We need a floor tile laying robot for tiling contractors who do big halls, shops and car showrooms. Good tilers are scarce, and the large tiles wreck their backs. The machine should spread the ridged adhesive bed on bare screed and lay 600 and 800 mm square tiles on it, up to 35 kg each. Cuts and the rows along the walls stay with the tiler. A labourer parks tiles beside it, lying flat on a trolley with a bed about 300 mm high, and tips in adhesive by the 25 litre batch. I'd like a tile down every two minutes, ridges at least 10 mm high, and neighbouring edges flush within 1 mm.

It has to get through a site doorway 1.1 m wide and 2.0 m high, and weigh no more than 800 kg empty so the goods hoist takes it. Expect screed up to 3 mm out of true and floors that fall up to 5 degrees. It must stay on its wheels there with the heaviest tile at full reach. Between bays 0.25 m/s is fast enough. No supply cable through wet adhesive, please: four hours on a charge, then back to work quickly after the lunch break. Other trades walk about, so it must stop before anyone gets within reach of it, and it must not drop a tile in an emergency stop or a power failure. At the end of the day the adhesive side has to wash out without taking the machine apart.

We'll build about 60 a year. It's a premium machine that pays for itself in wages, so reliability and easy repair count for more than the last bit of cost, but I don't want tooling that 60 a year can't carry. How it's made and who supplies it is up to you.

**Design reasoning**

**Standing on bare screed, working backwards**

The machine may stand on neither wet adhesive nor fresh tiles. So it backs away over bare screed, combs the bed in front of itself and lays tiles ahead at arm's length. A portal over the tile would be stiffer, but from the second row on one of its legs would stand on fresh tiles. A six-axis arm would have to carry the tile and a gripper of about 40 kg, so 75 kg at more than a metre. An arm of that class weighs several hundred kilograms, which is most of my 800.

A tile only needs height, two directions on the floor, a turn and a small tilt. I choose a slewing column with a lift, a fixed boom with a slide under it, a wrist and a levelling head. The wrist works 770 to 1,170 mm from the slew axis. An elbow instead of the slide would put another bearing halfway out, with 75 kg × 9.81 × 0.585 m = 430 N m of tilt on it, and its play would show at the tile. The slide also draws the load in for driving.

**Keeping it upright**

A 35 kg tile at full reach hangs 1,150 mm ahead of the drive wheels and tips with 35 × 9.81 × 1.15 = 395 N m. The battery lies low between the axles, and five steel blocks between the castors add 74 kg. At 837 mm behind the drive wheels they give back 74 × 9.81 × 0.837 = 608 N m. I estimate that the machine then stands on 10 degrees; a tilt test must confirm it.

Two steered drive wheels sit at the front, nearest the load, with sprung castors behind. Two fixed wheels would save the steering servos, but steering through ±90° lets the machine move sideways to the next row. With tile and adhesive it weighs about 780 kg. A 5 degree slope takes 670 N and rolling about 230 N; the two wheels give 2 × 70 N m / 0.1 m = 1,400 N. Even the whole 7.7 kN on one wheel stays within its 8 kN bearing.

**Column and boom**

I allow 100 kg for carriage, boom and gripper, centred 0.8 m out. With the tile, the slew bearing sees (100 × 0.8 + 35 × 1.17) × 9.81 = 1.19 kN m of tilt; the reducer's own bearings take 2 kN m. On a 5 degree floor, holding the arm sideways takes about 105 N m, and reaching 45°/s in one second about as much again. The drive gives 200 N m continuously and 600 N m at peak.

The column is two 80 × 80 × 4 steel tubes with an 8 mm back. The tubes alone would see about 20 MPa, so stiffness sets their size. The guide blocks stand 140 mm apart in height, so each carries about 4.4 kN against a rating of 26.5 kN. The rail seats are milled in one setting after welding, because the welds pull the column.

The lift carries 135 × 9.81 = 1.32 kN. A 3.2 N m servo on a 10 mm lead gives 2.0 kN before losses, and I rate it at 1.7 kN. A motor on top of the screw would reach about 1,950 mm before its hood, too close to a 2.0 m lintel. It hangs behind the column instead and drives through a belt. A belt can break, so a second spring brake of 4 N m sits on the screw itself, where the load turns with 1.32 kN × 10 mm / 2π = 2.1 N m. The slide has a 16 × 10 ball screw and gives 700 N, far more than moving the gripper takes.

**Levelling and holding a tile**

Three levelling legs would all carry weight. I hang the cup frame from a central cardan joint under a load cell, so two electric cylinders only have to tilt it. They act 267 mm from the joint: ±25 mm of stroke gives ±5 degrees, and 450 N gives 120 N m. A tile gripped 100 mm off centre needs 34 N m. In the wrist, gripper and tile have about 9 kg m² and need some 19 N m to reach 60°/s in half a second; the drive is rated at 40 N m and its reducer at 67 N m.

Four 140 mm cups at 550 N each hold 2.2 kN against a tile of 343 N. They stand on a 455 mm square, so a 600 tile leaves 2 mm outside their lips. For that margin one frame serves both sizes, but the robot must pick 600 tiles accurately. That it keeps within those 2 mm isn't shown; if picking trials fail, the cups must move inwards. A vibrator at each cup beds the tile. Cup and vibrator hang together on three rubber mounts, which keeps the shaking out of the frame and its sensors. Four corner heads measure height and edges.

**Adhesive**

Sixteen notches of 26 × 12 mm span 821 mm. With all of them open, an 800 mm length takes 16 × 26 × 12 × 800 mm³ = 4 litres. The pump gives up to 12 litres a minute, so combing runs at 40 mm/s and takes 20 seconds a tile. The hopper holds 48 litres to the brim and about 31 below the grate, which suits a 25 litre batch. Its flatter wall lies at 42 degrees and gets a shaker. The grate's 40 mm mesh lies 223 mm above the auger.

Only a 60 × 60 stainless manifold holds adhesive in the spreader; the trough round it stays dry. Its outlets grow from 7 to 10 mm away from the inlet to even out the flow. With both end caps off, a brush goes right through. Two screw jacks set the comb's height and slope, down to 10 mm below the wheels' plane, and a belt shifts it ±75 mm.

**Making sixty a year**

No die or mould pays at this number. The chassis is laser-cut and sawn S235, welded round a 12 mm deck. The body is folded 2 mm DC01 with a 3 mm top, and hopper, manifold, trough and comb are 304. The boom and its covers are folded 5052 sheet, which keeps weight off the arm. Carriage, wrist rings and clevises are milled or turned from 6061, and the cardan crosses are milled from 7075. The steering gears are C45, with hardened teeth and seats ground afterwards. Drives, guides, screws, reducers, pump and battery are bought, so a contractor can replace them.

**Cables, assembly and service**

Most servos carry their own drives and share one CAN bus, so each takes a single cable. Two energy chains of 65 mm bend radius follow lift and slide, and a slip ring passes power and Ethernet through the wrist. The boards are fused for chassis and arm working in turn, not together.

Wheels, battery and rear guard go on the welded chassis first, then turntable, pump and hopper. The body comes down over them. Column, boom, wrist, cup frame and spreader follow, and the covers close last. A door and a panel opposite open the electrics and pump. The 78 kg battery slides out sideways on plastic runners onto a trolley.

**Check against the brief**

- **Doorway:** met. The machine is 966 mm wide over edge sensor and corner heads, with wrist square and spreader centred, and 1,817 mm high over the aerial.
- **Mass:** 620 + 74 = 694 kg by estimate, under 800; to be weighed.
- **Slope and screed:** 10 degrees estimated against 5. The castors have 12 mm of spring travel for 3 mm of unevenness. Both to be tested.
- **Speed:** met, 0.3 m/s.
- **Tiles and trolley:** not met until the board named here is in the model; with it the sums here and below come out. The picking of 600 tiles, the seal of the comb's inserts and rough faces are to be tested. The cups lift 35 kg with a factor of six. At full reach the controller stops them at 410 mm from 25 to 70 degrees of slew and at 530 mm beyond, which allows for any wrist angle. With the tile square to the chassis there is room down to 310 mm at any slew, so then it lets them down that far. That alone would only just touch a 10 mm tile on a 300 mm bed, so a loose 20 mm board, which the model and its parts list still lack, comes with the machine and goes under the stack. The last tile's top then lies at 300 + 20 + 10 = 330 mm, which leaves 20 mm to press the cups home.
- **Two minutes a tile:** combing takes 20 s, and lift, slew and reach about 21 s. That leaves over a minute for driving, levelling and bedding; to be tested.
- **Ridges:** the notches are 12 mm high, but how far the adhesive slumps has to be measured; if ridges end below 10 mm, the notches must be deeper. **Batch:** met, 31 litres below the grate.
- **Flush within 1 mm:** to be tested on real screed.
- **Four hours:** combing draws about 48 A and arm work 30 A at full ratings. With a third of the time combing that is 36 A, or five hours from 180 Ah; to be tested. A charged pack can go in at lunch; that second pack, its charger and the battery trolley aren't in the model yet.
- **People:** not yet met near a doorway closer than 3.7 m, which takes the barrier named below. Arm and gripper sweep 1.83 m. A 0.4 s stop at 1.6 m/s adds 0.64 m, and the allowance for a low scanner 1.2 m, so scanners keep 3.7 m clear. The stopping time is to be tested.
- **Dropped tile:** the vacuum stays on through an emergency stop. In a power failure a tank and check valve hold it; how long on rough tiles is to be tested. It leaks down in the end, with the scanners dead too, so a reserve battery in the vacuum unit runs the pump and an alarm until the tile is propped up. Pump and alarm take 32 W, so its 36 Wh give the crew 36 / 32 = 1.1 hours even if the pump never rests. It adds 0.4 kg at the arm's end.
- **Washing:** only end caps, their straps and the inserts come off, but a wash-out trial must show that pump, hose and outlets come clean. Water is pumped through, and each manifold end opens with three screws. The comb's inserts come off with two screws each.
- **Cost:** not costed, so whether wages repay it is open too. **Reliability:** no verdict yet; the service life of pump, cables and slip ring has to be worked out.

Some weak spots stay open, and the buyer has yet to be asked about the fixed comb, the emptied rooms and the barrier. The comb's width is fixed. With every notch open and 600 tiles it would bed at least 220 mm of the next row, and that strip would have to be scraped off before the wheels run there. An 800 tile beside a laid row would leave the last ridge outside as well, as that starts 27 + 821 − 26 = 822 mm from the joint. So two acetal inserts are screwed in behind the comb's front, on the side away from the laid row. The short one shuts the last notch and its outlet for 800 tiles; for 600 the long one beside it shuts four more of each. The last ridge then ends 27 + 14 × 53 + 26 = 795 mm or 27 + 10 × 53 + 26 = 583 mm from the joint. Turned over, the inserts fit the comb's other end. How well they seal and whether adhesive sets behind them has to be tested, and they are two more parts to wash. Beside a laid row the comb's side keeps the first ridge about 27 mm off the joint. Lifted tiles must show whether bedding fills that edge; if it doesn't, the comb's side has to be made narrower. A small room must be empty of people while the arm works. The scanners can't see through a wall, so before release the machine needs a portable barrier for a doorway nearer than 3.7 m, which the safety relay keeps locked by safety radio while the arm moves, as no cable can cross the wet bed; that costs setting-up time in each room. The barrier's lock, the radio and a socket for it on the safety relay, whose twelve are all taken, have to be worked out, and the model has none of them yet. At the top of the lift a thick or tilted tile can reach the beacon, so the controller leads it round. With the wrist 1,030 mm from the slew axis, even the corner of an 800 tile gripped 100 mm off centre passes, as 316 + 42 + 566 + 100 = 1,024 mm.

design.py (build123d, millimetres) builds the pieces and their assembly, and ends with product, the parts list, where each made piece names the folder of its shop programs. Its other words: bodies: what moves as one, the first standing still; joins: how the copies of a body hold; joints: a tree, each at 0 in the pose drawn; stops: copies that meet at the end of a range; loops: pins that close a linkage; couples: gears, screws, belts and cables; rolls: how it runs on the floor; springs: their two ends; cables: drawn only; order: each copy with the way it comes from, and how far; show: about six seconds of the product at work; along: threaded on before the wire is fixed; yearly: how many are made in a year; spec: the ratings, loads, sizes and flows of such a product; drives: what moves each axis; tools: tool points with their payload; harnesses: wires and cables with their ends, holds and runs, cut to length. Part 1 of 8:

FILE: design.py
"""Floor tile laying robot: steered chassis, slewing lift column, boom with reach slide, levelling suction gripper and adhesive spreader."""

import functools
import math

from build123d import *


# Chassis. Its origin lies on the floor, under the middle of the body's front face.
HALF_W, BODY_L, BODY_TOP = 425, 1030, 740
WALL_T, TOP_T, CHEEK_R = 2, 3, 25
BAY_HALF, BAY_L = 220, 350
DECK_UNDER, DECK_TOP, DECK_FRONT = 298, 310, -30
WALL_Z = (DECK_TOP, BODY_TOP - TOP_T)
SILL_OUT, SILL_W, SILL_UNDER, SILL_SCREW_Z = 420, 40, 273, 284
CROSS_YS, CROSS_H = (265, 755), 60
DOORWAY_Y, DOORWAY_Z, DOOR_GAP, DOOR_PIVOT = (62, 996), (344, 714), 3, (413, 981)
DOOR_Z = (DOORWAY_Z[0] + DOOR_GAP, DOORWAY_Z[1] - DOOR_GAP)
DOOR_LOCKS, HATCH_LOCK = [(88, 403), (88, 629)], (510, 78)
STAY_PIN, STAY_POST, STAY_Z, STAY_T, DOOR_OPEN = (411, 871), (391, 810), 700, 2.5, 100
HATCH_SCREWS = [(316, 66), (316, 190), (708, 66), (708, 258)]
DISPLAY_AT, DISPLAY_W, DISPLAY_H = (688, 493), 340, 165
SERVICE_SCREWS = [(y, z) for y in (47, 358, 669, 980) for z in (360, 700)]
LOUVRE_X, LOUVRE_Z, LOUVRE_PITCH, LOUVRES = (265, 325), 578, 17, 8
FILTER_AT, FILTER_BOLTS = (sum(LOUVRE_X) / 2, 638), (90, 146)
OPENING_X, OPENING_Y = (-375, 155), (450, 985)
TRAY_X, TRAY_Y = (-385, -295), (190, 345)
STOP_BAR_Y, STOP_BAR_HALF = 385, 396
BEACON_AT, SCANNER_AT, AERIAL_AT, CHEEK_STOPS = (314, 97), (-314, 97), (255, 40), [(x, 285) for x in (272, -272)]
SCANNER_BOLTS, SCANNER_DEEP = (64, 64), 62  # the scanner's case hangs under the body's top
SIDE_SCANNER_AT, SIDE_SCANNER_Z, HANGER_T = (406, 775), 70, 4
NICHE = [(-331, DECK_TOP), (-331, 396), (-232, 508)]  # the pump's opening in the left cheek
NICHE_STEP_Y, TUNNEL_X, PUMP_SEAT_R = 60, -256, 45
STOP_BUTTON_AT, ISOLATOR_AT, FAN_AT, FAN_BOLTS = (320, 670), (320, 400), (320, 535), (105, 105)  # on the rear wall
BATTERY_Y, BATTERY_HALF, SKIRT_Z, HATCH_TOP = (297, 723), 376, 35, 271
BATTERY_SCREWS = [(x, y) for x in (-300, 200) for y in (370, 650)]
BATTERY_X, BATTERY_CLAMP_Y, BATTERY_CLAMP_ZS = (-373, 262), 445, (45, 72)
BATTERY_PINS = [(y, 200) for y in (370, 650)]  # screw heads that enter the box's end
HATCH_PIN, HATCH_HINGE_ZS = (378, 292.5), (70, 190)
SKIRT_SCREW_YS, GUARD_SCREW_YS, LOOP_Y, LASHING_Y = (194, 222), (935, 1010), 38, 848
STRIP_Y, STRIP_Z, STRIP_SCREW_YS = (100, 1056), 304, (178, 578, 978)
SONAR_AT = (999, 242)
BUMPER_Y, BUMPER_Z, BUMPER_HALF, BUMPER_T, DROP_SENSOR_AT = 1135, (50, 100), 390, 5, (300, 1105)
REAR_BOX_L, REAR_BOX_EAR = 180, 4  # its screws end 1 short of the counterweight
REAR_SCANNER_Y, REAR_BOX_Z, REAR_BOLT_ZS = 1095, 255, (130, 210)
WHEEL_X, WHEEL_Y, WHEEL_D, WHEEL_W = 275, 115, 200, 50
GEAR_MODULE, GEAR_TEETH, PINION_TEETH, PINION_OFF, GEAR_Z = 2, 70, 20, (54, 72), 262
FORK_LEG_X, FORK_LEG_T, FORK_T, FORK_CROWN_D, FORK_CABLE_Z = 36, 16, 12, 147, 227
HUB_GEAR_D, HUB_MOTOR_D, HUB_MOTOR_L, HUB_BOLT_CIRCLE = 94, 124, 44, 110
CASTOR_X, CASTOR_Y, GUARD_T = 300, 945, 4
WEIGHTS, WEIGHT_SIZE, WEIGHT_Y, WEIGHT_BOLT_YS = 5, (60, 150, 210), 952, (-50, 25)  # with a 35 kg tile at full reach it stands on 10 degrees
PUMP_X, PUMP_Z, PUMP_BARREL, PUMP_FOOT_YS, THROAT_W, THROAT_Y = -200, 416, 76, (390, 800), 54, (465, 945)
HOPPER_Y, HOPPER_FLOOR, HOPPER_RIM, RIM_W, GRATE_Z = (447, 988), 452, 731, 24, 665
HOPPER_SECTION = [(-382, HOPPER_RIM), (-250, HOPPER_FLOOR), (-150, HOPPER_FLOOR), (160, HOPPER_RIM)]  # 48 litres, walls at 65 and 42 degrees
HOPPER_FOOT_XS = (90, 165)
SHAKER_PAD_W, SHAKER_PAD_H, SHAKER_PAD_T = 32, 20, 3
GRATE_X, MESH_PITCH, MESH, GAUGE_AT, GRATE_PIN_AT = (-345, 80), 45, 40, (-87.5, 852.5), (-200, 785)
PANEL_X, PANEL_T, PANEL_FEET, PUMP_WAY = 232, 3, [(210, y) for y in (410, 690, 970)], (615, 400)
PANEL_UNITS = {"Computer": (520, 640, 190), "Safety relay": (860, 628, 160), "Converter": (492, 440, 150), "Contactor": (760, 440, 190)}  # y, z, length
BOARD_AT, BOARD_SIZE, BOARD_T, STANDOFF_L = (190, 600), (300, 100), 1.6, 10
BOARD_HOLES = [(x, y) for x in (-119, 0, 119) for y in (-44, 44)]
BRANCH_PITCH, BRANCH_Y, TRUNK_BRANCH = 37, -16, 6  # the power board's sockets
BRANCH_FUSES = [(3, 2, 2), (15, 1, 1), (3, 5, 1), (10, 1, 1), (5, 1, 1), (15, 7, 4), (15, 1, 1), (3, 2, 2)]  # amps at 48 V, at 24 V and for the brakes

# Column. Its origin lies on the floor, on the slew axis.
SLEW_Y, SLEW_RANGE, SLEW_RATIO = 135, 120, 121
TABLE_SIZE, TABLE_Z, TABLE_BOLTS = (360, 300), (335, 365), (310, 240)
REDUCER_TOP, FOOT_Z, CROWN_Z = 412, (465, 485), (1735, 1745)
FOOT_BOLTS = [(side * x, y) for side in (-1, 1) for x, y in ((22, -35), (22, 8), (29, 50))]
COLUMN_HALF, POST_SIZE, POST_FRONT, BACK_T = 130, 80, -13, 8
POST_BACK = POST_FRONT + POST_SIZE
POST_AXES = [(side * (COLUMN_HALF - POST_SIZE / 2), POST_FRONT + POST_SIZE / 2) for side in (1, -1)]
RAIL_X, RAIL_BASE, RAIL_L, RAIL_MID, RAIL_PITCH = 76, -25, 1200, 1130, 100
EDGE_X, EDGE_FRONT, EDGE_SCREW_YS = 120, -70, (-50, -28)
SCREW_Y, SUPPORT_ZS, LIFT_BELT_CENTRES, LIFT_LEAD, LIFT_STROKE = 33, (580, 1697), 150, 10, 900
BRAKE_SEAT_Z = (548, 564)
BUFFER_BAR_TOP, BUFFER_BAR_BOLTS = 525, [(x, -54) for x in (100, -100)]
LIFT_BUFFER_D, LIFT_BUFFER_L, LIFT_BUFFERS = 25, 40, [(x, -49) for x in (35, -35)]
LIFT_OVERRUN, LIFT_SQUEEZE, LIFT_STOP_SIZE = 2, 14, (96, 30, 40)  # free travel to the buffers, and what a run into the upper pair at full force squeezes them by
HEAD_Y, HEAD_ZS, HEAD_SCREW_YS = (-80, 230), (1547, 1705, 1798), (-12, 205)
SLEEVE_AT, SLEEVE_Z = (138, 150), (862, 1345)
LIFT_DRIVE_AT, COLUMN_BOX_AT, MAST_AERIAL_AT = (58, 1490), (0, 980), (70, 175)
CHAIN_R, CHAIN_H, CHAIN_W, CHAIN_PITCH = 65, 34, 38, 26
WHEEL_CABLE_D, ARM_CABLE_D, LIGHT_D, NET_D, SLIM_D, TRUNK_D = 9, 8, 7, 6, 4.6, 22  # cable diameters
CHAIN_LANE = 5.5  # the two cables of a chain lie side by side
LIFT_CHAIN_AT, LIFT_CHAIN_RUNS = (-155, 90, 1620), (496, 50)

# Boom, in the chassis's frame.
CARRIAGE_Y, CARRIAGE_HALF, BLOCK_ZS, LIFT_NUT_Z = (50, 70), 105, (1525, 1665), (1570, 1620)
BOOM_HALF, BOOM_Y, BOOM_Z, BOOM_T = 70, (-1014, 38), (1475, 1710), 4
BOOM_MID = sum(BOOM_Z) / 2
ROOT_BOLTS = [(x, z) for x in (-87, 87) for z in (1493, 1665, 1692)]
COVER_HALF, COVER_TOP, COVER_RIB_YS = 116, 1630, (-1009, -395, 10)
COVER_CHIN, COVER_STRIP_W = 1525, 14
COVER_STRIP_SCREWS = [(BOOM_Y[0] - COVER_STRIP_W / 2 - 1, z) for z in (1545, 1615)]
NOSE_Y, NOSE_R, NOSE_Z, NOSE_BACK, NOSE_SCREW = -1098, 74, (1397, 1661), -975, (-985, 1423)
BEAM_HALF, BEAM_Y, BEAM_Z, HANGER_YS = 60, (-1125, -280), (1383, 1443), (-992, -325)
REACH_RAIL_X, REACH_RAIL_L, REACH_SCREW_Z, REACH_LEAD, REACH_STROKE = 46, 840, 1410, 10, 400
BUFFER_D, BUFFER_L, REACH_BUFFER_Z, REACH_OVERRUN, REACH_STOP_T = 25, 25, 1374, 1.5, 25
REACH_CHAIN_AT, REACH_CHAIN_RUNS = (95, -1037, 1418), (330, 136)
BOOM_BOX_AT = (-280, 1570)

# Gripper. Its origin lies on the floor, on the wrist axis.
WRIST_Y, WRIST_RANGE, WRIST_RATIO = -1035, 100, 100
SLIDE_Z, WRIST_PLATE_UNDER, WRIST_BOLTS, REACH_BLOCK_Y = (1341, 1353), 1321, (84, 168), 42
WAVE_SEAT, RING_Z, RING_D, STATOR_UNDER = 1262, (1244, 1281), 156, 1205
CAGE_SIZE, CAGE_WALL, CAGE_Z, CAGE_PLATE_T = 130, 5, (1058, 1197), 12
CAGE_SEAT, CAGE_CABLE_Z, CAGE_CABLE_PITCH = 122, 1145, 24
GRIPPER_BOARD_SIZE, GRIPPER_BOARD_HOLES = (84, 84), (72, 72)
STAR_Z, ARM_HEAD_R, ARM_HEAD_TOP, ARM_TOP = (915, 927), (290, 400), 967, 987
STAR_RING_R, STAR_RING_TOP = 82, 967
ARM_BOLTS = [(r, y) for r in (300, 375) for y in (-28, 28)]
CLEVIS_H, CLEVIS_GAP, CLEVIS_EAR, CLEVIS_R, CLEVIS_BOLTS = 52, 46, 14, 22, (58, 30)
CARDAN_Z = STAR_Z[1] + CLEVIS_H
LEVEL_R, LEVEL_Z, LEVEL_LEAN, LEVEL_L, LEVEL_STROKE = 287, 1007, 28, 300, 50
CUP_R, CUP_D, CUP_Z = 322, 140, (850, 875)
DAMPER_D, DAMPER_L, DAMPER_CIRCLE, DAMPER_TRAVEL = 20, 15, 42, 3
VIBRATOR_R, VIBRATOR_Z, VIBRATOR_FACE, VIBRATOR_BOLTS = 410, 944, (54, 39), (42, 26)
CORNERS = (45, 135, 225, 315)
OUTRIGGER_R, OUTRIGGER_SLOPE, OUTRIGGER_TUBE, OUTRIGGER_Z, OUTRIGGER_END, LASER_R = 412, 54, 28, 1146, 642, 626
KNEE_R = OUTRIGGER_R + (OUTRIGGER_Z - ARM_TOP) / math.tan(math.radians(OUTRIGGER_SLOPE))
MAST_R, MAST_Z, MAST_ARM_T, MAST_CAMERA_R, FRONT_MAST_R, FRONT_MAST_TOP = 332, 1225, 8, 420, 377, 1184

# Spreader, in the chassis's frame.
APRON_Y, APRON_UNDER, JACK_X, JACK_Y, PIVOT_Z, JACK_RAIL_MID = -40, 133, 400, -85, 240, 221
JACK_RANGE = [-65, 25]  # the comb follows a screed that lies 10 below the wheels
SHIFT_RANGE, SHIFT_TURN = 75, 3  # the pulley turns 3 degrees for each mm
SHIFT_OVERRUN = 5  # free travel to the stop
YOKE_Y, YOKE_Z, YOKE_EAR_T, WASHER_T = (-114, -102), (193, 330), 10.3, 2
SHIFT_Z, SHIFT_BLOCK_X, SHIFT_RAIL_L, BAR_Y, STAND_X, STAND_W = 262, 200, 660, (-159, -144), 90, 30
TROUGH_Y, TROUGH_ZS, SOLE_Y, SOLE_HALF = (-300, -130), (80, 113, 115, 188), (-315, -120), 434
COMB_UNDER, NOTCHES, NOTCH_PITCH, NOTCH_W, NOTCH_H = 55, 16, 53, 26, 12
SHIFT_BELT_Y, SHIFT_BELT_Z, IDLER_X, DRIVE_X, ANCHOR_X = -186, (222, 247), -400, 430, -258
MANIFOLD_SIZE, MANIFOLD_HALF, MANIFOLD_Y, INLET_X = 60, 412, -190, 290
FLANGE_SIZE, FLANGE_T, FLANGE_BOLT_SPAN, END_CAP_T = (94, 65), 6, 76, 5
HOSE_Y, HOSE_BORE, ELBOW_DROP, OUTLET_TURN = -66, 25, 46, 10

# Standard faces.
PITCH = {3: 0.5, 4: 0.7, 5: 0.8, 6: 1, 8: 1.25, 10: 1.5, 12: 1.75}  # ISO 261 coarse
CLEAR = {3: 3.4, 4: 4.5, 5: 5.5, 6: 6.6, 8: 9, 10: 11}  # ISO 273 medium
CAP_HEAD = {3: 5.5, 4: 7, 5: 8.5, 6: 10, 8: 13, 10: 16}  # ISO 4762
BUTTON_HEAD = {4: (7.6, 2.2), 5: (9.5, 2.75), 6: (10.5, 3.3)}  # ISO 7380
SUNK_HEAD = 2.24  # ISO 10642, in diameters
COUNTERBORE = {4: 8, 5: 10, 6: 11, 8: 15, 10: 18}  # DIN 974
SERVO_FACE = {60: (50, 70, 14, 5), 80: (70, 90, 19, 6)}  # square flange: pilot, bolt circle, shaft, screw
GUIDE = {  # profile rails of sizes 20 and 25
    20: dict(w=20, h=17.5, waist=14.6, hole=6, head=9.5, sink=8.5, top=30, gap=4.6, block=(77.5, 44), bolts=(36, 32), thread=5, deep=6),
    25: dict(w=23, h=22, waist=16.6, hole=7, head=11, sink=9, top=40, gap=5.5, block=(84, 48), bolts=(35, 35), thread=6, deep=8),
}

STEEL, SHEET, STAINLESS, GEAR_STEEL = "mild steel S235", "steel DC01", "stainless steel 304", "steel C45"
ALLOY, ALLOY_SHEET, PROFILE, ACETAL = "aluminium 6061-T6", "aluminium 5052-H32", "aluminium 6063-T6", "acetal (POM)"
RED, BLACK, YELLOW, WHITE = "#b80a1e paint", "#1d1d1f paint", "#e8c012 paint", "#ececec paint"
GREY, DARK, SILVER, GREEN, BLUE = "#85878b paint", "#4d4c4b paint", "#c6cad6 paint", "#15591c paint", "#1557c0 paint"
BRIGHT, ANODISED = "aluminium", "#232426 anodised aluminium"


# ---------------------------------------------------------------- Features
# A feature runs along "X", "Y" or "Z"; its points are given on the two other axes, in alphabetical order.
# An extent is (from, to), or one number for a centred length.

CUT = Mode.SUBTRACT
CENTRE = [(0, 0)]
WAYS = {"+X": (1, 0, 0), "-X": (-1, 0, 0), "+Y": (0, 1, 0), "-Y": (0, -1, 0), "+Z": (0, 0, 1), "-Z": (0, 0, -1)}
PIECES = {}  # the parts list
CALLOUTS = {}  # what each piece's drawing calls out: holes, threads, folds, stock section
drawing = {}  # the callouts of the piece in hand


def listed(name, entry):
    """Enters a piece in the parts list, and keeps the callouts of its features."""
    def enter(function):
        @functools.cache
        @functools.wraps(function)
        def build():
            drawing.clear()
            drawing.update(name=name, holes=[], threads=[])
            shape = function()
            CALLOUTS[name] = dict(drawing)
            if drawing["threads"] and "grams" in entry:
                entry["threads"] = drawing["threads"]
            return shape
        build.piece = name
        return build
    PIECES[name] = entry
    return enter


def made(name, material, finish):
    return listed(name, {"folder": name.lower().replace(" ", "_"), "material": material, "finish": finish})


def bought(name, sold_as, material, finish, grams, **more):
    return listed(name, {"bought": sold_as, "material": material, "finish": finish, "grams": grams, **more})


def ends(extent):
    return tuple(extent) if isinstance(extent, (tuple, list)) else (extent / 2, -extent / 2)


def middle(extent):
    return sum(extent) / 2


def point(axis, at, level):
    coordinates = list(at)
    coordinates.insert("XYZ".index(axis), level)
    return tuple(coordinates)


def plane(axis, level):
    return {"X": Plane.YZ.offset(level), "Y": Plane.XZ.offset(-level), "Z": Plane.XY.offset(level)}[axis]


def polar(radius, angle, at=(0, 0)):
    return at[0] + radius * math.cos(math.radians(angle)), at[1] + radius * math.sin(math.radians(angle))


def circle_of(count, diameter, start=0, at=(0, 0)):
    return [polar(diameter / 2, start + 360 * k / count, at) for k in range(count)]


def four(size, at=(0, 0)):
    return [(at[0] + u, at[1] + v) for u in ends(size[0]) for v in ends(size[1])]


def row(count, pitch, mid=0):
    return [mid + (k - (count - 1) / 2) * pitch for k in range(count)]


def oblong(u, v, corner=0):
    (u0, u1), (v0, v1) = sorted(ends(u)), sorted(ends(v))
    return [(u0, v0, corner), (u1, v0, corner), (u1, v1, corner), (u0, v1, corner)]


def outline(on, corners):
    """A sketch through corners (u, v); a third number rounds that corner, or chamfers it if negative."""
    turns = []
    for before, here, after in zip(corners[-1:] + corners[:-1], corners, corners[1:] + corners[:1]):
        at, size = Vector(*here[:2]), here[2] if len(here) > 2 else 0
        back, ahead = (Vector(*before[:2]) - at).normalized(), (Vector(*after[:2]) - at).normalized()
        half = math.radians(back.get_angle(ahead)) / 2
        leg = size / math.tan(half) if size > 0 else -size
        crest = at + (back + ahead).normalized() * (size / math.sin(half) - size) if size > 0 else None
        turns.append((at + back * leg, crest, at + ahead * leg))
    with BuildSketch(on) as sketch:
        with BuildLine():
            for (start, crest, end), following in zip(turns, turns[1:] + turns[:1]):
                if crest is not None:
                    ThreePointArc(start, crest, end)
                elif (end - start).length > 1e-6:
                    Line(start, end)
                if (following[0] - end).length > 1e-6:
                    Line(end, following[0])
        make_face()
    return sketch.sketch


def slab(axis, corners, extent, mode=Mode.ADD):
    low, high = sorted(ends(extent))
    extrude(outline(plane(axis, low), corners), high - low, dir=WAYS["+" + axis], mode=mode)


def block(x, y, z, mode=Mode.ADD):
    slab("Z", oblong(x, y), z, mode)


def rod(axis, diameter, extent, at=CENTRE, mode=Mode.ADD, bore=0):
    low, high = sorted(ends(extent))
    with BuildSketch(plane(axis, low)) as sketch:
        with Locations(*at):
            Circle(diameter / 2)
            if bore:
                Circle(bore / 2, mode=CUT)
    extrude(sketch.sketch, high - low, dir=WAYS["+" + axis], mode=mode)


def hexagon(across_flats, extent, mode=Mode.ADD):
    slab("Z", circle_of(6, across_flats / math.cos(math.radians(30))), extent, mode)


def turned(profile):
    """A body of revolution about z through corners (radius, z)."""
    revolve(outline(Plane.XZ, profile), Axis.Z)
    drawing["turned"] = profile


def holes(axis, diameter, extent, at=CENTRE, kind="drill", blind=False):
    """Round holes, entered at the extent's first end."""
    rod(axis, diameter, extent, at, CUT)
    drawing["holes"].append(dict(kind=kind, axis=axis, d=diameter, extent=ends(extent), at=list(at), blind=blind))


def threads_of(axis, size, extent, at=CENTRE, male=True, pitch=None):
    start, end = ends(extent)
    return [{"male": male, "d": size, "pitch": pitch or PITCH[size], "from": point(axis, a, start), "to": point(axis, a, end)} for a in at]


def thread(*sizes, **kind):
    drawing["threads"] += threads_of(*sizes, **kind)


def taps(axis, size, extent, at=CENTRE, blind=False):
    """Tapped holes; a blind one is drilled three pitches deeper than its thread."""
    start, end = ends(extent)
    holes(axis, size, extent, at, "tap", blind)
    thread(axis, size, extent, at, male=False)
    if blind:
        rod(axis, size - PITCH[size], (end, end + math.copysign(3 * PITCH[size], end - start)), at, CUT)


def sunk(axis, size, extent, at, depth=None):
    """Counterbored holes for cap screws, their heads at the extent's first end."""
    start, end = ends(extent)
    holes(axis, CLEAR[size], extent, at)
    holes(axis, COUNTERBORE[size], (start, start + math.copysign(depth or size + 1, end - start)), at, "counterbore", True)


def countersunk(axis, size, extent, at):
    """A hole for a countersunk screw, its head flush with the extent's first end."""
    start, end = ends(extent)
    inward, across = WAYS[("+" if end > start else "-") + axis], round(SUNK_HEAD * size, 2)
    holes(axis, CLEAR[size], extent, [at], "countersink")
    with Locations(Plane(point(axis, at, start), z_dir=inward)):
        Cone(across / 2, size / 2, (across - size) / 2, align=(Align.CENTER, Align.CENTER, Align.MIN), mode=CUT)


def folded(axis, path, thickness, extent):
    """Bent sheet, lying to the left of the path. A corner's third number is its inside radius, else one thickness."""
    spots = [Vector(*p[:2]) for p in path]
    lefts = [Vector(a.Y - b.Y, b.X - a.X).normalized() for a, b in zip(spots, spots[1:])]
    near, far = [], []
    for corner, at, first, second in zip(path, spots, lefts[:1] + lefts, lefts + lefts[-1:]):
        inside, turn = corner[2] if len(corner) > 2 else thickness, first.cross(second).Z
        other = at + (first + second) * (thickness / (1 + first.dot(second)))
        radii = (0, 0) if abs(turn) < 1e-9 else (inside + thickness, inside) if turn > 0 else (inside, inside + thickness)
        near.append((at.X, at.Y, radii[0]))
        far.append((other.X, other.Y, radii[1]))
    slab(axis, near + far[::-1], extent)
    drawing["folded"] = dict(axis=axis, path=path, thickness=thickness)


def box_tube(axis, u, v, wall, corner, extent):
    slab(axis, oblong(u, v, corner), extent)
    (u0, u1), (v0, v1) = sorted(ends(u)), sorted(ends(v))
    slab(axis, oblong((u0 + wall, u1 - wall), (v0 + wall, v1 - wall), max(corner - wall, 0)), extent, CUT)
    drawing["tube"] = dict(axis=axis, wall=wall, corner=corner)


def mitres(start, end):
    """Saw cuts through a bar along z, each (z, angle): the cut rises toward +x by its angle."""
    for (level, angle), away in ((start, -200), (end, 200)):
        rise = 50 * math.tan(math.radians(angle))
        slab("Y", [(-50, level - rise), (50, level + rise), (50, level + away), (-50, level + away)], 100, CUT)
    drawing["mitres"] = (start, end)


def handed(side, path):
    """A path of the right side (1), or its mirror image for the left (-1)."""
    return [(side * p[0], *p[1:]) for p in path][::side]


def spur_teeth(count, extent, backlash=0.15):
    """Involute teeth of 20 degrees, the first on +x."""
    pitch_r = GEAR_MODULE * count / 2
    base, root, tip = pitch_r * math.cos(math.radians(20)), pitch_r - 1.25 * GEAR_MODULE, pitch_r + GEAR_MODULE
    involute = lambda r: math.tan(math.acos(base / r)) - math.acos(base / r)
    half = lambda r: math.degrees((math.pi * GEAR_MODULE / 2 - backlash) / (2 * pitch_r) + involute(pitch_r) - involute(max(r, base)))
    foot = max(base, root)
    with BuildSketch(plane("Z", extent[0])) as sketch:
        with BuildLine():
            for angle in (360 * k / count for k in range(count)):
                for side in (-1, 1):
                    ThreePointArc(*[polar(r, angle + side * half(r)) for r in (foot, (foot + tip) / 2, tip)])
                    if foot > root:
                        Line(*[polar(r, angle + side * half(r)) for r in (root, foot)])
                Line(polar(tip, angle - half(tip)), polar(tip, angle + half(tip)))
                Line(polar(root, angle + half(root)), polar(root, angle + 360 / count - half(root)))
        make_face()
    extrude(sketch.sketch, extent[1] - extent[0], dir=WAYS["+Z"])
    drawing["teeth"] = dict(count=count, extent=extent, backlash=backlash)


def keyed(diameter, extent, mode=Mode.ADD):
    """A shaft along z with its parallel key on +x (DIN 6885), or the bore and keyway for it."""
    width, proud = (5, 2) if diameter <= 17 else (6, 2.5)
    if mode == CUT:
        holes("Z", diameter, extent, kind="ream")
        block((0, diameter / 2 + proud + 0.3), width, extent, CUT)
    else:
        rod("Z", diameter - 0.03, extent)
        block((0, diameter / 2 + proud), width - 0.03, extent)


SOCKET_D = {"M8": 9, "M12": 14, "M17": 19, "M23": 25, "M40": 42}
PORTS = {}  # for each bought unit, its sockets: kind, middle of the mouth, way out


def sockets():
    """The round sockets of the unit in hand, standing 6 proud."""
    for kind, at, way in PORTS[drawing["name"]].values():
        if kind.split()[0] in SOCKET_D:
            with BuildSketch(Plane(at, z_dir=WAYS.get(way, way))) as mouth:
                Circle(SOCKET_D[kind.split()[0]] / 2)
            extrude(mouth.sketch, -8)


def ear_holes(length, at=(0, 0)):
    return [(at[0] + u, at[1]) for u in ends(length + 14)]


def cased(length, width, height, ear=3):
    """An electrical unit's case on z = 0, with an ear for an M4 screw at each end."""
    slab("Z", oblong(length, width, 4), (0, height))
    slab("Z", oblong(length + 28, 20, 3), (0, ear))
    holes("Z", CLEAR[4], (ear, 0), ear_holes(length))
    sockets()


def servo_bolts(size, at=(0, 0)):
    return circle_of(4, SERVO_FACE[size][1], 45, at)


def servo(size, length):
    """A servo's case below its flange face at z = 0, fluted at the corners for its screws."""
    pilot, _, shaft, screw = SERVO_FACE[size]
    slab("Z", oblong(size, size, -3), (-length, 0))
    rod("Z", size / 4 + 7, (-length, -8), four((size - 7, size - 7)), CUT)
    rod("Z", pilot - 0.04, (0, 3))
    rod("Z", shaft + 0.1, (-30, 3), mode=CUT)
    rod("Z", size * 0.55 + 1, (-length * 0.55, -20), mode=CUT)
    holes("Z", CLEAR[screw], (0, -8), servo_bolts(size))
    sockets()


def servo_rotor(size, length, reach):
    rod("Z", size * 0.55, (-length * 0.55 + 0.1, -20.1))
    rod("Z", SERVO_FACE[size][2], (-21, 5))
    keyed(SERVO_FACE[size][2], (5, reach))


def rail_section(size, play=0):
    g = GUIDE[size]
    w, waist, h = g["w"] / 2 + play, g["waist"] / 2 + play, g["h"]
    side = [(w, 0), (w, 0.3 * h), (waist, 0.45 * h), (waist, 0.6 * h), (w, 0.75 * h), (w, h + play)]
    return side + handed(-1, side)


def rail_holes(length, pitch=60, mid=0):
    return row(math.ceil(length / pitch), pitch, mid)


def guide_rail(size, length, pitch=60):
    g, spots = GUIDE[size], [(x, 0) for x in rail_holes(length, pitch)]
    slab("X", rail_section(size), length)
    holes("Z", g["hole"], (g["h"], 0), spots)
    holes("Z", g["head"], (g["h"], g["h"] - g["sink"]), spots)


def guide_block(size):
    g = GUIDE[size]
    block(*g["block"], (g["gap"], g["top"]))
    slab("X", rail_section(size, 0.04), g["block"][0], CUT)
    taps("Z", g["thread"], (g["top"], g["top"] - g["deep"]), four(g["bolts"]))


def pulley(outside, width, bore):
    """A flanged toothed pulley above a hub 10 long."""
    r = outside / 2
    turned([(0, 0), (r - 3, 0), (r - 3, 10), (r + 3, 10), (r + 3, 11), (r, 11), (r, width + 13), (r + 3, width + 13), (r + 3, width + 14), (0, width + 14)])
    keyed(bore, (0, width + 14), CUT)
    rod("Y", 5, (-r, 0), [(0, 5)], CUT)
    thread("Y", 5, (3 - r, -bore / 2), [(0, 5)], male=False)


def belt(outside, centres, width):
    """A belt round two like pulleys, at the origin and along +x."""
    for r, mode in ((outside / 2 + 1.7, Mode.ADD), (outside / 2, CUT)):
        slab("Z", oblong((-r, centres + r), 2 * r, r), (0, width), mode)


def energy_chain(runs):
    """A chain bent about z toward -x; its fixed run lies along +x at +y, its moving run at -y."""
    def band(half, z):
        a, b = CHAIN_R + half, CHAIN_R - half
        slab("Z", [(runs[0], a), (-a, a, a), (-a, -a, a), (runs[1] - 30, -a), (runs[1] - 30, -b), (-b, -b, b), (-b, b, b), (runs[0], b)], z)
    stations = [Pos(x, side * CHAIN_R) * Rot(0, 0, 90 + 90 * side) for side, run in zip((1, -1), runs) for x in range(CHAIN_PITCH // 2, run - 30, CHAIN_PITCH)]
    stations += [Rot(0, 0, a) * Pos(0, -CHAIN_R) for a in row(8, 22.5, -90)]
    cheek = CHAIN_W / 2
    for side in (-1, 1):
        band(CHAIN_H / 2, (side * (cheek - 4), side * (cheek - 1.5)))
        with BuildSketch(plane("Z", side * (cheek - 1.5))) as links:
            with Locations(*stations):
                RectangleRounded(CHAIN_PITCH - 5, CHAIN_H - 4, 9)
                Circle(2.5, mode=CUT)
        extrude(links.sketch, 1.5, dir=(0, 0, side))
    with BuildSketch() as bars:
        with Locations(*[s * Pos(0, y) for s in stations for y in ends(CHAIN_H - 4)]):
            Rectangle(9, 3)
    extrude(bars.sketch, cheek - 4, both=True)
    chain_bracket(1, runs[0])


def chain_bracket(side, run):
    """A chain's end bracket with its cable clamp."""
    floor = side * CHAIN_R - CHAIN_H / 2
    block((run - 30, run), (floor, floor + CHAIN_H), CHAIN_W)
    for diameter, z in ((ARM_CABLE_D, CHAIN_LANE), (NET_D, -CHAIN_LANE)):
        rod("X", diameter + 0.1, (run - 30, run), [(side * CHAIN_R, z)], CUT)
    taps("Y", 4, (floor, floor + 10), [(run - 12, z) for z in ends(24)])


# ---------------------------------------------------------------- Screws

def cap_screw(size, length):
    with BuildPart() as p:
        turned([(0, -length), (size / 2, -length), (size / 2, 0), (CAP_HEAD[size] / 2, 0), (CAP_HEAD[size] / 2, size), (0, size)])
        hexagon({3: 2.5, 8: 6, 10: 8}.get(size, size - 1), (size / 2, size), CUT)
    return p.part


def button_screw(size, length):
    across, high = BUTTON_HEAD[size]
    with BuildPart() as p:
        turned([(0, -length), (size / 2, -length), (size / 2, 0), (across / 2, 0), (across * 0.45, high * 0.4), (size * 0.45, high), (0, high)])
        hexagon(size * 0.6, (high / 3, high), CUT)
    return p.part


def countersunk_screw(size, length):
    r = SUNK_HEAD * size / 2
    with BuildPart() as p:
        turned([(0, -length), (size / 2, -length), (size / 2, size / 2 - r), (r, 0), (0, 0)])
        hexagon(size * 0.6, (-size / 2, 0), CUT)
    return p.part


def set_screw(size, length):
    with BuildPart() as p:
        rod("Z", size, (-length, 0))
        hexagon(size / 2, (-2, 0), CUT)
    return p.part


SCREW_KINDS = {"Screw": ("ISO4762", cap_screw), "Button screw": ("ISO7380", button_screw), "Countersunk screw": ("ISO10642", countersunk_screw), "Set screw": ("ISO4026", set_screw)}


def make_screw(name):
    kind, _, size = name.rpartition(" M")
    return SCREW_KINDS[kind][1](*map(int, size.split("x")))


def shoulder_screw(shoulder, length, size, threaded, head):
    turned([(0, -threaded), (size / 2, -threaded), (size / 2, 0), (shoulder / 2 - 0.02, 0), (shoulder / 2 - 0.02, length), (head / 2, length), (head / 2, length + head / 2, -0.6), (0, length + head / 2)])
    hexagon(shoulder / 2, (length + head / 4, length + head / 2), CUT)
    thread("Z", size, (0, -threaded))


@bought("Pivot screw", "ISO 7379 shoulder screw 12 x 16, M10, hardened and ground", "alloy steel", "bright steel", 38)
def make_pivot_screw():
    with BuildPart() as part:
        shoulder_screw(12, 16, 10, 16, 18)
    return part.part


@bought("Door pivot", "ISO 7379 shoulder screw 8 x 3, M6, hardened and ground", "alloy steel", "black steel", 9)
def make_door_pivot():
    with BuildPart() as part:
        shoulder_screw(8, 3, 6, 6, 13)
    return part.part


@bought("Standoff", "self-clinching standoff M3 x 12, blind", "steel", "zinc steel", 2)
def make_standoff():
    with BuildPart() as part:
        turned([(0, -WALL_T), (2.72, -WALL_T), (2.72, 0), (2.65, 0), (2.65, STANDOFF_L), (0, STANDOFF_L)])
        taps("Z", 3, (STANDOFF_L, 1))
    return part.part


# ---------------------------------------------------------------- Chassis

STEERING_AXES = [(side * WHEEL_X, WHEEL_Y) for side in (1, -1)]
PINION_AXES = [(side * (WHEEL_X + PINION_OFF[0]), WHEEL_Y + PINION_OFF[1]) for side in (1, -1)]
PUMP_FEET = [(PUMP_X + x, y) for x in ends(124) for y in PUMP_FOOT_YS]
HOPPER_FEET = [(x, y + 18) for x in HOPPER_FOOT_XS for y in (HOPPER_Y[0] - WALL_T, HOPPER_Y[1])]
THROAT_BOLTS = [(x, y) for x in row(2, THROAT_W + 20, PUMP_X) for y in row(4, 160, middle(THROAT_Y))]
BATTERY_WAY, SONAR_WAY, SLEW_WAY = (348, 620), (320, 860), (-280, 222)
WEIGHT_XS = row(WEIGHTS, WEIGHT_SIZE[0] + 1)
WEIGHT_BOLTS = [(x, WEIGHT_Y + y) for x in WEIGHT_XS for y in WEIGHT_BOLT_YS]
GUARD_EAR_R, GUARD_EARS = 88, (-75, 75, 180)


def toward_pinion(side):
    return math.degrees(math.atan2(PINION_OFF[1], side * PINION_OFF[0]))


@made("Deck", STEEL, BLACK)
def make_deck():
    with BuildPart() as part:
        z = (DECK_TOP, DECK_UNDER)
        block(2 * HALF_W, (DECK_FRONT, BODY_L), z)
        holes("Z", 92, z, STEERING_AXES)
        holes("Z", 50.3, z, PINION_AXES)
        slab("Z", oblong(240, row(2, 210, SLEW_Y), 25), z, CUT)  # for the slew motor; the turntable plate bridges it
        holes("Z", 56, z, [BATTERY_WAY])
        holes("Z", 32, z, [SONAR_WAY, SLEW_WAY])
        taps("Z", 5, z, [h for at in STEERING_AXES for h in circle_of(8, 105, 0, at)] + [h for at in PINION_AXES for h in servo_bolts(60, at)])
        holes("Z", CLEAR[8], z, BODY_FEET)
        taps("Z", 6, z, HOPPER_FEET + PANEL_FEET)
        taps("Z", 8, z, PUMP_FEET)
        taps("Z", 4, z, [polar(GUARD_EAR_R, toward_pinion(side) + angle, at) for side, at in zip((1, -1), STEERING_AXES) for angle in GUARD_EARS])
        holes("Z", CLEAR[10], z, WEIGHT_BOLTS)
        taps("Z", 10, z, four(TABLE_BOLTS, (0, SLEW_Y)))
        for side in (1, -1):
            taps("X", 5, (side * HALF_W, side * (HALF_W - 12)), [(y, STRIP_Z) for y in STRIP_SCREW_YS], blind=True)
    return part.part


SILL_SCREW_YS = [*SKIRT_SCREW_YS, *GUARD_SCREW_YS, *row(2, 20, LOOP_Y), *row(2, 100, LASHING_Y)]


def sill(side):
    block((0, -side * SILL_W), (DECK_FRONT, BODY_L), (SILL_UNDER, DECK_UNDER))
    taps("X", 6, (0, -side * 15), [(y, SILL_SCREW_Z) for y in SILL_SCREW_YS], blind=True)


@made("Right sill", STEEL, BLACK)
def make_right_sill():
    with BuildPart() as part:
        sill(1)
    return part.part


@made("Left sill", STEEL, BLACK)
def make_left_sill():
    with BuildPart() as part:
        sill(-1)
    return part.part


@made("Cross member", STEEL, BLACK)
def make_cross_member():
    with BuildPart() as part:
        box_tube("X", 40, (-CROSS_H, 0), 4, 6, 2 * (SILL_OUT - SILL_W))
    return part.part


@made("Counterweight", STEEL, BLACK)
def make_counterweight():
    with BuildPart() as part:
        width, depth, height = WEIGHT_SIZE
        block(width, depth, (-height, 0))
        taps("Z", 10, (0, -21), [(0, y) for y in WEIGHT_BOLT_YS], blind=True)
        taps("Y", 8, (depth / 2, depth / 2 - 18), [(0, z - DECK_UNDER) for z in REAR_BOLT_ZS], blind=True)
    return part.part


@made("Castor riser", STEEL, BLACK)
def make_castor_riser():
    with BuildPart() as part:
        box_tube("Z", 60, 60, 5, 8, (0, DECK_UNDER - CASTOR_H - 12))
    return part.part


@made("Castor pad", STEEL, BLACK)
def make_castor_pad():
    with BuildPart() as part:
        slab("Z", oblong(CASTOR_PW, CASTOR_PL, 10), (0, 12))
        taps("Z", 10, (12, 0), four((CASTOR_HY, CASTOR_HX)))
    return part.part


@made("Battery box", STEEL, BLACK)
def make_battery_box():
    with BuildPart() as part:
        front, back = BATTERY_Y
        folded("X", [(front, DECK_UNDER), (front, SKIRT_Z), (back, SKIRT_Z), (back, DECK_UNDER)], 3, (-BATTERY_HALF, HALF_W - 4))
        for y in ((front, HATCH_LOCK[0] - 40), (HATCH_LOCK[0] + 40, back)):  # leaves a tongue for the lock's keeper
            block((BATTERY_HALF, HALF_W), y, (SKIRT_Z, DECK_UNDER), CUT)
        holes("Z", CLEAR[6], (SKIRT_Z, SKIRT_Z + 3), BATTERY_SCREWS)
        holes("Y", CLEAR[5], (front, front + 3), hinge_holes(-1))
    return part.part


@made("Battery box end", STEEL, BLACK)
def make_battery_box_end():
    with BuildPart() as part:
        block((-3, 0), BATTERY_Y, (SKIRT_Z, SILL_UNDER - 1))
        for y, z in BATTERY_PINS:
            slab("X", oblong(row(2, 22, y), row(2, 16, z), 8), (0, -3), CUT)
    return part.part


@made("Battery runner", ACETAL, "black plastic")
def make_battery_runner():
    with BuildPart() as part:
        block((-360, 360), 30, (0, 15))
        taps("Z", 6, (0, 15), [(x, 0) for x, _ in BATTERY_SCREWS[::2]])
    return part.part


@made("Battery guide", STEEL, BLACK)
def make_battery_guide():
    with BuildPart() as part:
        slab("Z", [(-360, 0), (330, 0), (330, 3), (270, 9.5), (-360, 9.5)], 6)  # leads the pack onto its pins with 0.5 of play a side
    return part.part


def battery_clamp_bolts(*levels):
    return [(y, z) for z in levels for y in row(2, 50, BATTERY_CLAMP_Y)]


@made("Battery anchor", STEEL, BLACK)
def make_battery_anchor():
    with BuildPart() as part:
        x = (BATTERY_X[1], BATTERY_X[1] - 20)
        block(x, row(2, 80, BATTERY_CLAMP_Y), (SKIRT_Z + 3, SKIRT_Z + 17))
        taps("X", 6, x, battery_clamp_bolts(BATTERY_CLAMP_ZS[0]))
    return part.part


@made("Battery clamp", STEEL, BLACK)
def make_battery_clamp():
    with BuildPart() as part:
        x = (BATTERY_X[1] + 5, BATTERY_X[1])
        slab("X", oblong(row(2, 80, BATTERY_CLAMP_Y), (SKIRT_Z + 3.5, BATTERY_CLAMP_ZS[1] + 12), 2), x)
        holes("X", CLEAR[6], x, battery_clamp_bolts(*BATTERY_CLAMP_ZS))
    return part.part


PORTS["Battery"] = {"out": ("SB175", (BATTERY_X[1] + 8, BATTERY_WAY[1], 200), "+X")}


@bought("Battery", "LiFePO4 slide-in battery pack 48 V 180 Ah with handles, management board, thermistors and 100 A fuse", "steel", DARK, 78000)
def make_battery():
    with BuildPart() as part:
        (far, face), mid = BATTERY_X, middle(BATTERY_Y)
        slab("X", oblong(row(2, 400, mid), (53, 263), 6), BATTERY_X)
        taps("X", 6, (face, face - 14), battery_clamp_bolts(BATTERY_CLAMP_ZS[1]))
        taps("X", 8, (far, far + 14), BATTERY_PINS)
        block((face, face + 8), row(2, 58, BATTERY_WAY[1]), row(2, 28, 200))
        rod("X", 16, (face, face + 55), [(y, 135) for y in row(2, 280, mid)])  # two hands draw it onto a trolley with 200 N
        rod("Y", 22, row(2, 310, mid), [(face + 55, 135)])
        for y in row(2, 140, mid):
            slab("X", oblong(row(2, 110, y), (205, 240), 12), (far, far + 30), CUT)  # recessed grips
    return part.part


def hinge_holes(side):
    return [(HATCH_PIN[0] + side * 30, z + dz) for z in HATCH_HINGE_ZS for dz in ends(26)]


@bought("Weld nut M5", "hexagon weld nut DIN 929 M5", "steel", "zinc steel", 2)
def make_weld_nut_m5():
    with BuildPart() as part:
        hexagon(10, (0, 4))
        taps("Z", 5, (0, 4))
    return part.part


@bought("Weld nut M6", "hexagon weld nut DIN 929 M6, stainless", STAINLESS, "stainless steel", 3)
def make_weld_nut_m6():
    with BuildPart() as part:
        hexagon(11, (0, 6))
        taps("Z", 6, (0, 6))
    return part.part


@made("Hatch", SHEET, RED)
def make_hatch():
    with BuildPart() as part:
        front, back = BATTERY_Y
        folded("Z", [(BATTERY_HALF + 4, front), (HALF_W, front), (HALF_W, back), (BATTERY_HALF + 0.2, back)], WALL_T, (SKIRT_Z, HATCH_TOP))
        holes("X", 16.2, (HALF_W, HALF_W - WALL_T), [HATCH_LOCK])
        holes("X", CLEAR[4], (HALF_W, HALF_W - WALL_T), HATCH_SCREWS)
        holes("Y", CLEAR[5], (front, front + WALL_T), hinge_holes(1))
    return part.part


@made("Hatch stiffener", ALLOY, BRIGHT)
def make_hatch_stiffener():
    with BuildPart() as part:
        block((-8, 0), 15, (SKIRT_Z + 20, HATCH_TOP - 4))
        taps("X", 4, (0, -8), sorted({(0, z) for _, z in HATCH_SCREWS}))
    return part.part


HINGE = "butt hinge 46 x 80, stainless"


@bought("Hinge leaf", HINGE, "stainless steel", "stainless steel", 40)
def make_hinge_leaf():
    with BuildPart() as part:
        block((-40, 0), (2.5, 4.5), 46)
        rod("Z", 8, 46)
        block(10, 12, 20.2, CUT)
        rod("Z", 4, 46)
        holes("Y", CLEAR[5], (2.5, 4.5), [(-30, z) for z in ends(26)])
    return part.part


@bought("Hinge wing", HINGE, "stainless steel", "stainless steel", 35)
def make_hinge_wing():
    with BuildPart() as part:
        slab("Y", [(0, -10), (5, -10), (5, -23), (40, -23), (40, 23), (5, 23), (5, 10), (0, 10)], (2.5, 4.5))
        rod("Z", 8, 20, bore=4.1)
        holes("Y", CLEAR[5], (2.5, 4.5), [(30, z) for z in ends(26)])
    return part.part


LOCK = "quarter-turn cam lock 16 x 20 with nut, cam 36, sprung detent"
LOCK_CAM_Z = (-23.5, -20.5)


@bought("Lock barrel", LOCK, "zinc", BLACK, 22)
def make_lock_barrel():
    with BuildPart() as part:
        turned([(4, -20), (8, -20), (8, 0), (10, 0), (10, 2, -1), (5.55, 2), (5.55, -2), (4, -2)])
        thread("Z", 16, (0, -20), pitch=1)
    return part.part


@bought("Lock nut", LOCK, "steel", "zinc steel", 5)
def make_lock_nut():
    with BuildPart() as part:
        hexagon(20, (-WALL_T - 4, -WALL_T))
        rod("Z", 16, (-WALL_T - 4, -WALL_T), mode=CUT)
        thread("Z", 16, (-WALL_T - 4, -WALL_T), male=False, pitch=1)
    return part.part


@bought("Lock spindle", LOCK, "steel", "black steel", 9)
def make_lock_spindle():
    with BuildPart() as part:
        turned([(0, -20.5), (3.95, -20.5), (3.95, -2), (5.5, -2), (5.5, 1), (0, 1)])
        block(5.5, 5.5, LOCK_CAM_Z)
        hexagon(4, (-3, 1), CUT)
        taps("Z", 4, (LOCK_CAM_Z[0], -14))
    return part.part


@bought("Lock tongue", LOCK, "steel", "black steel", 14)
def make_lock_tongue():
    with BuildPart() as part:
        slab("Z", oblong((-8, 36), 16, 6), LOCK_CAM_Z)
        block(5.55, 5.55, LOCK_CAM_Z, CUT)
    return part.part


@made("Door keeper", STEEL, RED)
def make_door_keeper():
    with BuildPart() as part:
        block(15, 30, (-20, -WALL_T))
    return part.part


@made("Hatch keeper", STEEL, BLACK)
def make_hatch_keeper():
    with BuildPart() as part:
        block((-20, -5), 30, (0, 12))
    return part.part

def skirt_post(side):
    folded("Z", handed(side, [(375, 176), (SILL_OUT + 3, 176), (SILL_OUT + 3, 240), (392, 240)]), 3, (30, 292))
    block((side * 370, side * (SILL_OUT + 3)), (170, 184), (SILL_UNDER - 1, 292), CUT)
    block((side * 370, side * (SILL_OUT + 3)), (232, 245), (SILL_UNDER - 1, 292), CUT)
    slab("Y", handed(side, [(370, 30), (392, 30), (392, 150), (370, 185)]), (170, 184), CUT)
    holes("X", CLEAR[6], (side * (SILL_OUT + 3), side * SILL_OUT), [(y, SILL_SCREW_Z) for y in SKIRT_SCREW_YS])


@made("Right skirt post", SHEET, RED)
def make_right_skirt_post():
    with BuildPart() as part:
        skirt_post(1)
    return part.part


@made("Left skirt post", SHEET, RED)
def make_left_skirt_post():
    with BuildPart() as part:
        skirt_post(-1)
    return part.part


def castor_guard(side):
    face = SILL_OUT + GUARD_T
    folded("Y", handed(side, [(face + 20, SKIRT_Z), (face + 20, 155), (face, 200), (face, 292)]), GUARD_T, (915, 1100))
    block((side * 400, side * 450), (1060, 1100), (206, 292), CUT)
    holes("X", CLEAR[6], (side * face, side * SILL_OUT), [(y, SILL_SCREW_Z) for y in GUARD_SCREW_YS])
    sensor_seat("X", (side * face, side * SILL_OUT), SONAR_AT)


@made("Right castor guard", STEEL, "#2b2c2e paint")
def make_right_castor_guard():
    with BuildPart() as part:
        castor_guard(1)
    return part.part


@made("Left castor guard", STEEL, "#2b2c2e paint")
def make_left_castor_guard():
    with BuildPart() as part:
        castor_guard(-1)
    return part.part


@made("Side strip", ALLOY, "#dedede paint")
def make_side_strip():
    with BuildPart() as part:
        block((0, 12), STRIP_Y[1] - STRIP_Y[0], 20)
        holes("X", CLEAR[5], (12, 0), [(y - middle(STRIP_Y), 0) for y in STRIP_SCREW_YS])
    return part.part


@made("Loop plate", STEEL, YELLOW)
def make_loop_plate():
    with BuildPart() as part:
        slab("X", [(-30, -46, 3), (30, -46, 3), (30, -20, 3), (18, -20, 2), (18, 8, 3), (-18, 8, 3), (-18, -20, 2), (-30, -20, 3)], (0, 5))
        holes("X", CLEAR[6], (5, 0), [(y, 0) for y in ends(20)])
    return part.part


LOOP_WIRE, LOOP_R, LOOP_LEG = 8, 24, 48


@made("Lashing loop", STEEL, YELLOW)
def make_lashing_loop():
    with BuildPart() as part:
        with BuildLine(Plane.YZ) as path:
            Line((-LOOP_R, 0), (-LOOP_R, -LOOP_LEG))
            ThreePointArc((-LOOP_R, -LOOP_LEG), (0, -LOOP_LEG - LOOP_R), (LOOP_R, -LOOP_LEG))
            Line((LOOP_R, -LOOP_LEG), (LOOP_R, 0))
        with BuildSketch():
            with Locations((0, -LOOP_R)):
                Circle(LOOP_WIRE / 2)
        sweep(path=path.wire())
    return part.part


@made("Lashing plate", STEEL, YELLOW)
def make_lashing_plate():
    with BuildPart() as part:
        slab("X", oblong(126, (-28, 8), 3), (0, 5))
        holes("X", CLEAR[6], (5, 0), [(y, 0) for y in ends(100)])
        holes("X", 12, (5, 0), [(y, -15) for y in row(5, 20)])
    return part.part


@made("Lashing eye", STEEL, BLACK)
def make_lashing_eye():
    with BuildPart() as part:
        slab("X", [(-38, 0), (-38, -91, 30), (38, -91, 30), (38, 0)], 12)  # takes a 10 kN strap; the yellow loop before it is only for pulling by hand
        holes("X", 30, 12, [(0, -58)])
    return part.part


# Rear guard. The robot works backing away, so a scanner, a bumper and two drop sensors look that way

WEIGHT_BACK = WEIGHT_Y + WEIGHT_SIZE[1] / 2
REAR_BOLTS = [(x, z) for x in (WEIGHT_XS[0], WEIGHT_XS[-1]) for z in REAR_BOLT_ZS]
BUMPER_BOLTS = [(x, middle(BUMPER_Z) - 3) for x in row(4, 230)]
SCANNER_FEET = [(x, -25) for x in ends(56)]
REAR_SCANNER_BOLTS = [(x, REAR_SCANNER_Y + y) for x, y in SCANNER_FEET]
DROP_SENSORS = [(side * DROP_SENSOR_AT[0], DROP_SENSOR_AT[1]) for side in (1, -1)]


@made("Rear bracket", ALLOY_SHEET, BLACK)
def make_rear_bracket():
    with BuildPart() as part:
        wall, shelf = (WEIGHT_BACK + BUMPER_T, WEIGHT_BACK), BUMPER_Z[1]
        folded("X", [(WEIGHT_BACK, REAR_BOX_Z + 25), (WEIGHT_BACK, shelf, 1.5 * BUMPER_T), (BUMPER_Y - 3 * BUMPER_T, shelf)], BUMPER_T, 280)
        holes("Y", CLEAR[8], wall, REAR_BOLTS)
        taps("Y", 4, wall, ear_holes(REAR_BOX_L, (0, REAR_BOX_Z)))
        holes("Z", CLEAR[5], (shelf, shelf + BUMPER_T), REAR_SCANNER_BOLTS)
    return part.part


@made("Bumper bar", ALLOY_SHEET, BLACK)
def make_bumper_bar():
    with BuildPart() as part:
        under, top = BUMPER_Z
        folded("X", [(BUMPER_Y, under), (BUMPER_Y, top, 1.5 * BUMPER_T), (BUMPER_Y - 49, top)], BUMPER_T, 2 * BUMPER_HALF)
        holes("Y", CLEAR[5], (BUMPER_Y, BUMPER_Y - BUMPER_T), BUMPER_BOLTS)
        for at in DROP_SENSORS:
            sensor_seat("Z", (top, top - BUMPER_T), at)
        holes("Y", 14, (BUMPER_Y, BUMPER_Y - BUMPER_T), [PORTS["Bumper"]["lead"][1][::2]])
    return part.part


PORTS["Bumper"] = {"lead": ("lead", (-175, BUMPER_Y, BUMPER_BOLTS[0][1]), "-Y")}
PORTS["Rear scanner"] = PORTS["Side scanner"] = {"link": ("M12 8", (25, -25, 86), "+Z")}
PORTS["Rear box"] = {"link": ("M12 8", (-96, 13, 16), "-X"), "scanner": ("M12 8", (60, 0, 36), "+Z"),
                     **{name: ("M8", (x, -28, 16), "-Y") for name, x in (("drop 1", -78), ("bumper", 55), ("drop 2", 78))}}


@bought("Bumper", "foam safety bumper 780 x 50 x 60 on an aluminium rail, two-channel contact, PL d", "aluminium", "black rubber", 900)
def make_bumper():
    with BuildPart() as part:
        under, top = BUMPER_Z
        slab("X", [(BUMPER_Y, under), (BUMPER_Y + 60, under, 15), (BUMPER_Y + 60, top, 15), (BUMPER_Y, top)], 2 * BUMPER_HALF)
        taps("Y", 5, (BUMPER_Y, BUMPER_Y + 10), BUMPER_BOLTS)
    return part.part


def standing_scanner():
    """A laser scanner that looks along +y, its window 40 to 66 above its foot."""
    for z in ((0, 40), (66, 80)):
        slab("Z", oblong(80, 80, 8), z)
    rod("Z", 66, (40, 66))
    block(60, (-40, -25), (40, 66))
    taps("Z", 5, (0, 9), SCANNER_FEET)
    sockets()


@bought("Rear scanner", "safety laser scanner, field 3 m, 24 V 4 W, PL d, IP65", "aluminium", YELLOW, 670)
def make_rear_scanner():
    with BuildPart() as part:
        standing_scanner()
    return part.part


@bought("Rear box", "safe input module 24 V with four ports, IP67", "PBT", "black plastic", 300)
def make_rear_box():
    with BuildPart() as part:
        cased(REAR_BOX_L, 44, 30, REAR_BOX_EAR)
    return part.part


# Guard of the arm's sweep. The scanner on the left cheek watches the front and the left; the one under the right sill watches what the column hides from it.

PORTS["Scanner"] = {"link": ("M12 8", (25, 46, -52), "+Y")}


@bought("Scanner", "safety laser scanner for flush mounting, field 5 m with switched field sets, 24 V 4 W, PL d, IP65", "PC", "#e3d5d8 plastic", 670)
def make_scanner():
    with BuildPart() as part:
        turned([(0, -TOP_T), (36, -TOP_T), (36, 4), (28, 5), (31, 28, 5), (16, 32), (14, 40, 3), (0, 40)])
        rod("Z", 4, (3, 6), circle_of(3, 66, 60))  # screw heads of its hood
        slab("Z", oblong(80, 80, 4), (-TOP_T - SCANNER_DEEP, -TOP_T))
        taps("Z", 4, (-TOP_T, -TOP_T - 8), four(SCANNER_BOLTS))
        sockets()
    return part.part


@bought("Side scanner", "safety laser scanner, field 5 m with switched field sets, 24 V 4 W, PL d, IP65", "aluminium", "#dcc6d2 paint", 670)
def make_side_scanner():
    with BuildPart() as part:
        standing_scanner()
    return part.part


@made("Scanner hanger", STEEL, BLACK)
def make_scanner_hanger():
    with BuildPart() as part:
        back, top = -42 - 2 * HANGER_T, DECK_UNDER - CROSS_H - SIDE_SCANNER_Z
        folded("X", [(back, top), (back, -HANGER_T), (30, -HANGER_T)], HANGER_T, 76)
        slab("Y", [(-38, 12), (0, 70), (0, top), (-38, top)], (back, back + HANGER_T), CUT)  # clears the castor
        holes("Z", CLEAR[5], (-HANGER_T, 0), SCANNER_FEET)
    return part.part


# Steered drive wheels, each about its steering axis

STEERING_BEARING = "bolted crossed roller bearing 55 x 120 x 15, static 29.5 kN"
FORK_TOP, HUB_MOTOR_BOLTS = GEAR_Z - FORK_T, circle_of(8, HUB_BOLT_CIRCLE, 22.5)


@bought("Steering outer ring", STEERING_BEARING, "bearing steel", "ground steel", 631)
def make_steering_outer_ring():
    with BuildPart() as part:
        turned([(42.55, 0), (60, 0), (60, 15), (42.55, 15), (42.55, 11), (46.05, 7.5), (42.55, 4)])
        holes("Z", 5.5, (0, 15), circle_of(8, 105))
        holes("Z", 9.5, (0, 5.4), circle_of(8, 105))
    return part.part


@bought("Steering inner ring", STEERING_BEARING, "bearing steel", "ground steel", 369)
def make_steering_inner_ring():
    with BuildPart() as part:
        turned([(27.5, 0), (42.5, 0), (42.5, 4), (46, 7.5), (42.5, 11), (42.5, 15), (27.5, 15)])
        taps("Z", 5, (0, 15), circle_of(8, 65, 22.5))
    return part.part


GEAR_TIP_R, PINION_TIP_R = (GEAR_MODULE * (n / 2 + 1) for n in (GEAR_TEETH, PINION_TEETH))
GEAR_W, GEAR_SPIGOT_R, GEAR_SPIGOT_Z = 16, 27.48, (21, 25)
GRIND_STOCK = 0.1  # the gear's spigot and the pinion's bore are ground once the teeth are hardened
GEAR_HUB = [(38, GEAR_W), (38, GEAR_SPIGOT_Z[0]), (GEAR_SPIGOT_R, GEAR_SPIGOT_Z[0]), (GEAR_SPIGOT_R, GEAR_SPIGOT_Z[1], -0.5), (20, GEAR_SPIGOT_Z[1], -1)]
GEAR_BLANK = [(20, 0), (GEAR_TIP_R, 0), (GEAR_TIP_R, GEAR_W), *[(r + GRIND_STOCK if r == GEAR_SPIGOT_R else r, *rest) for r, *rest in GEAR_HUB]]
PINION_BLANK = [(0, -12), (15, -12), (15, 0), (PINION_TIP_R, 0), (PINION_TIP_R, GEAR_W), (0, GEAR_W)]


@made("Steering gear", GEAR_STEEL, "blackened steel")
def make_steering_gear():
    with BuildPart() as part:
        spur_teeth(GEAR_TEETH, (0, GEAR_W))
        rod("Z", 40, (0, GEAR_W), mode=CUT)
        turned([(20, GEAR_W), *GEAR_HUB])
        holes("Z", CLEAR[5], (0, GEAR_SPIGOT_Z[0]), circle_of(8, 65, 22.5))
    return part.part


@made("Steering pinion", GEAR_STEEL, "blackened steel")
def make_steering_pinion():
    with BuildPart() as part:
        spur_teeth(PINION_TEETH, (0, GEAR_W))
        rod("Z", 30, (-12, 0))
        keyed(14, (-12, GEAR_W), CUT)
        taps("Y", 5, (-15, 0), [(0, -6)])
    return part.part


STEERING_SERVO = "geared servo 48 V 200 W, 50:1, with drive, absolute encoder and CAN, flange 60"
PORTS["Steering motor"] = {"bus": ("M12 power", (0, 0, -176), "-Z")}


@bought("Steering motor", STEERING_SERVO, "aluminium", BLACK, 2100)
def make_steering_motor():
    with BuildPart() as part:
        servo(60, 170)
    return part.part
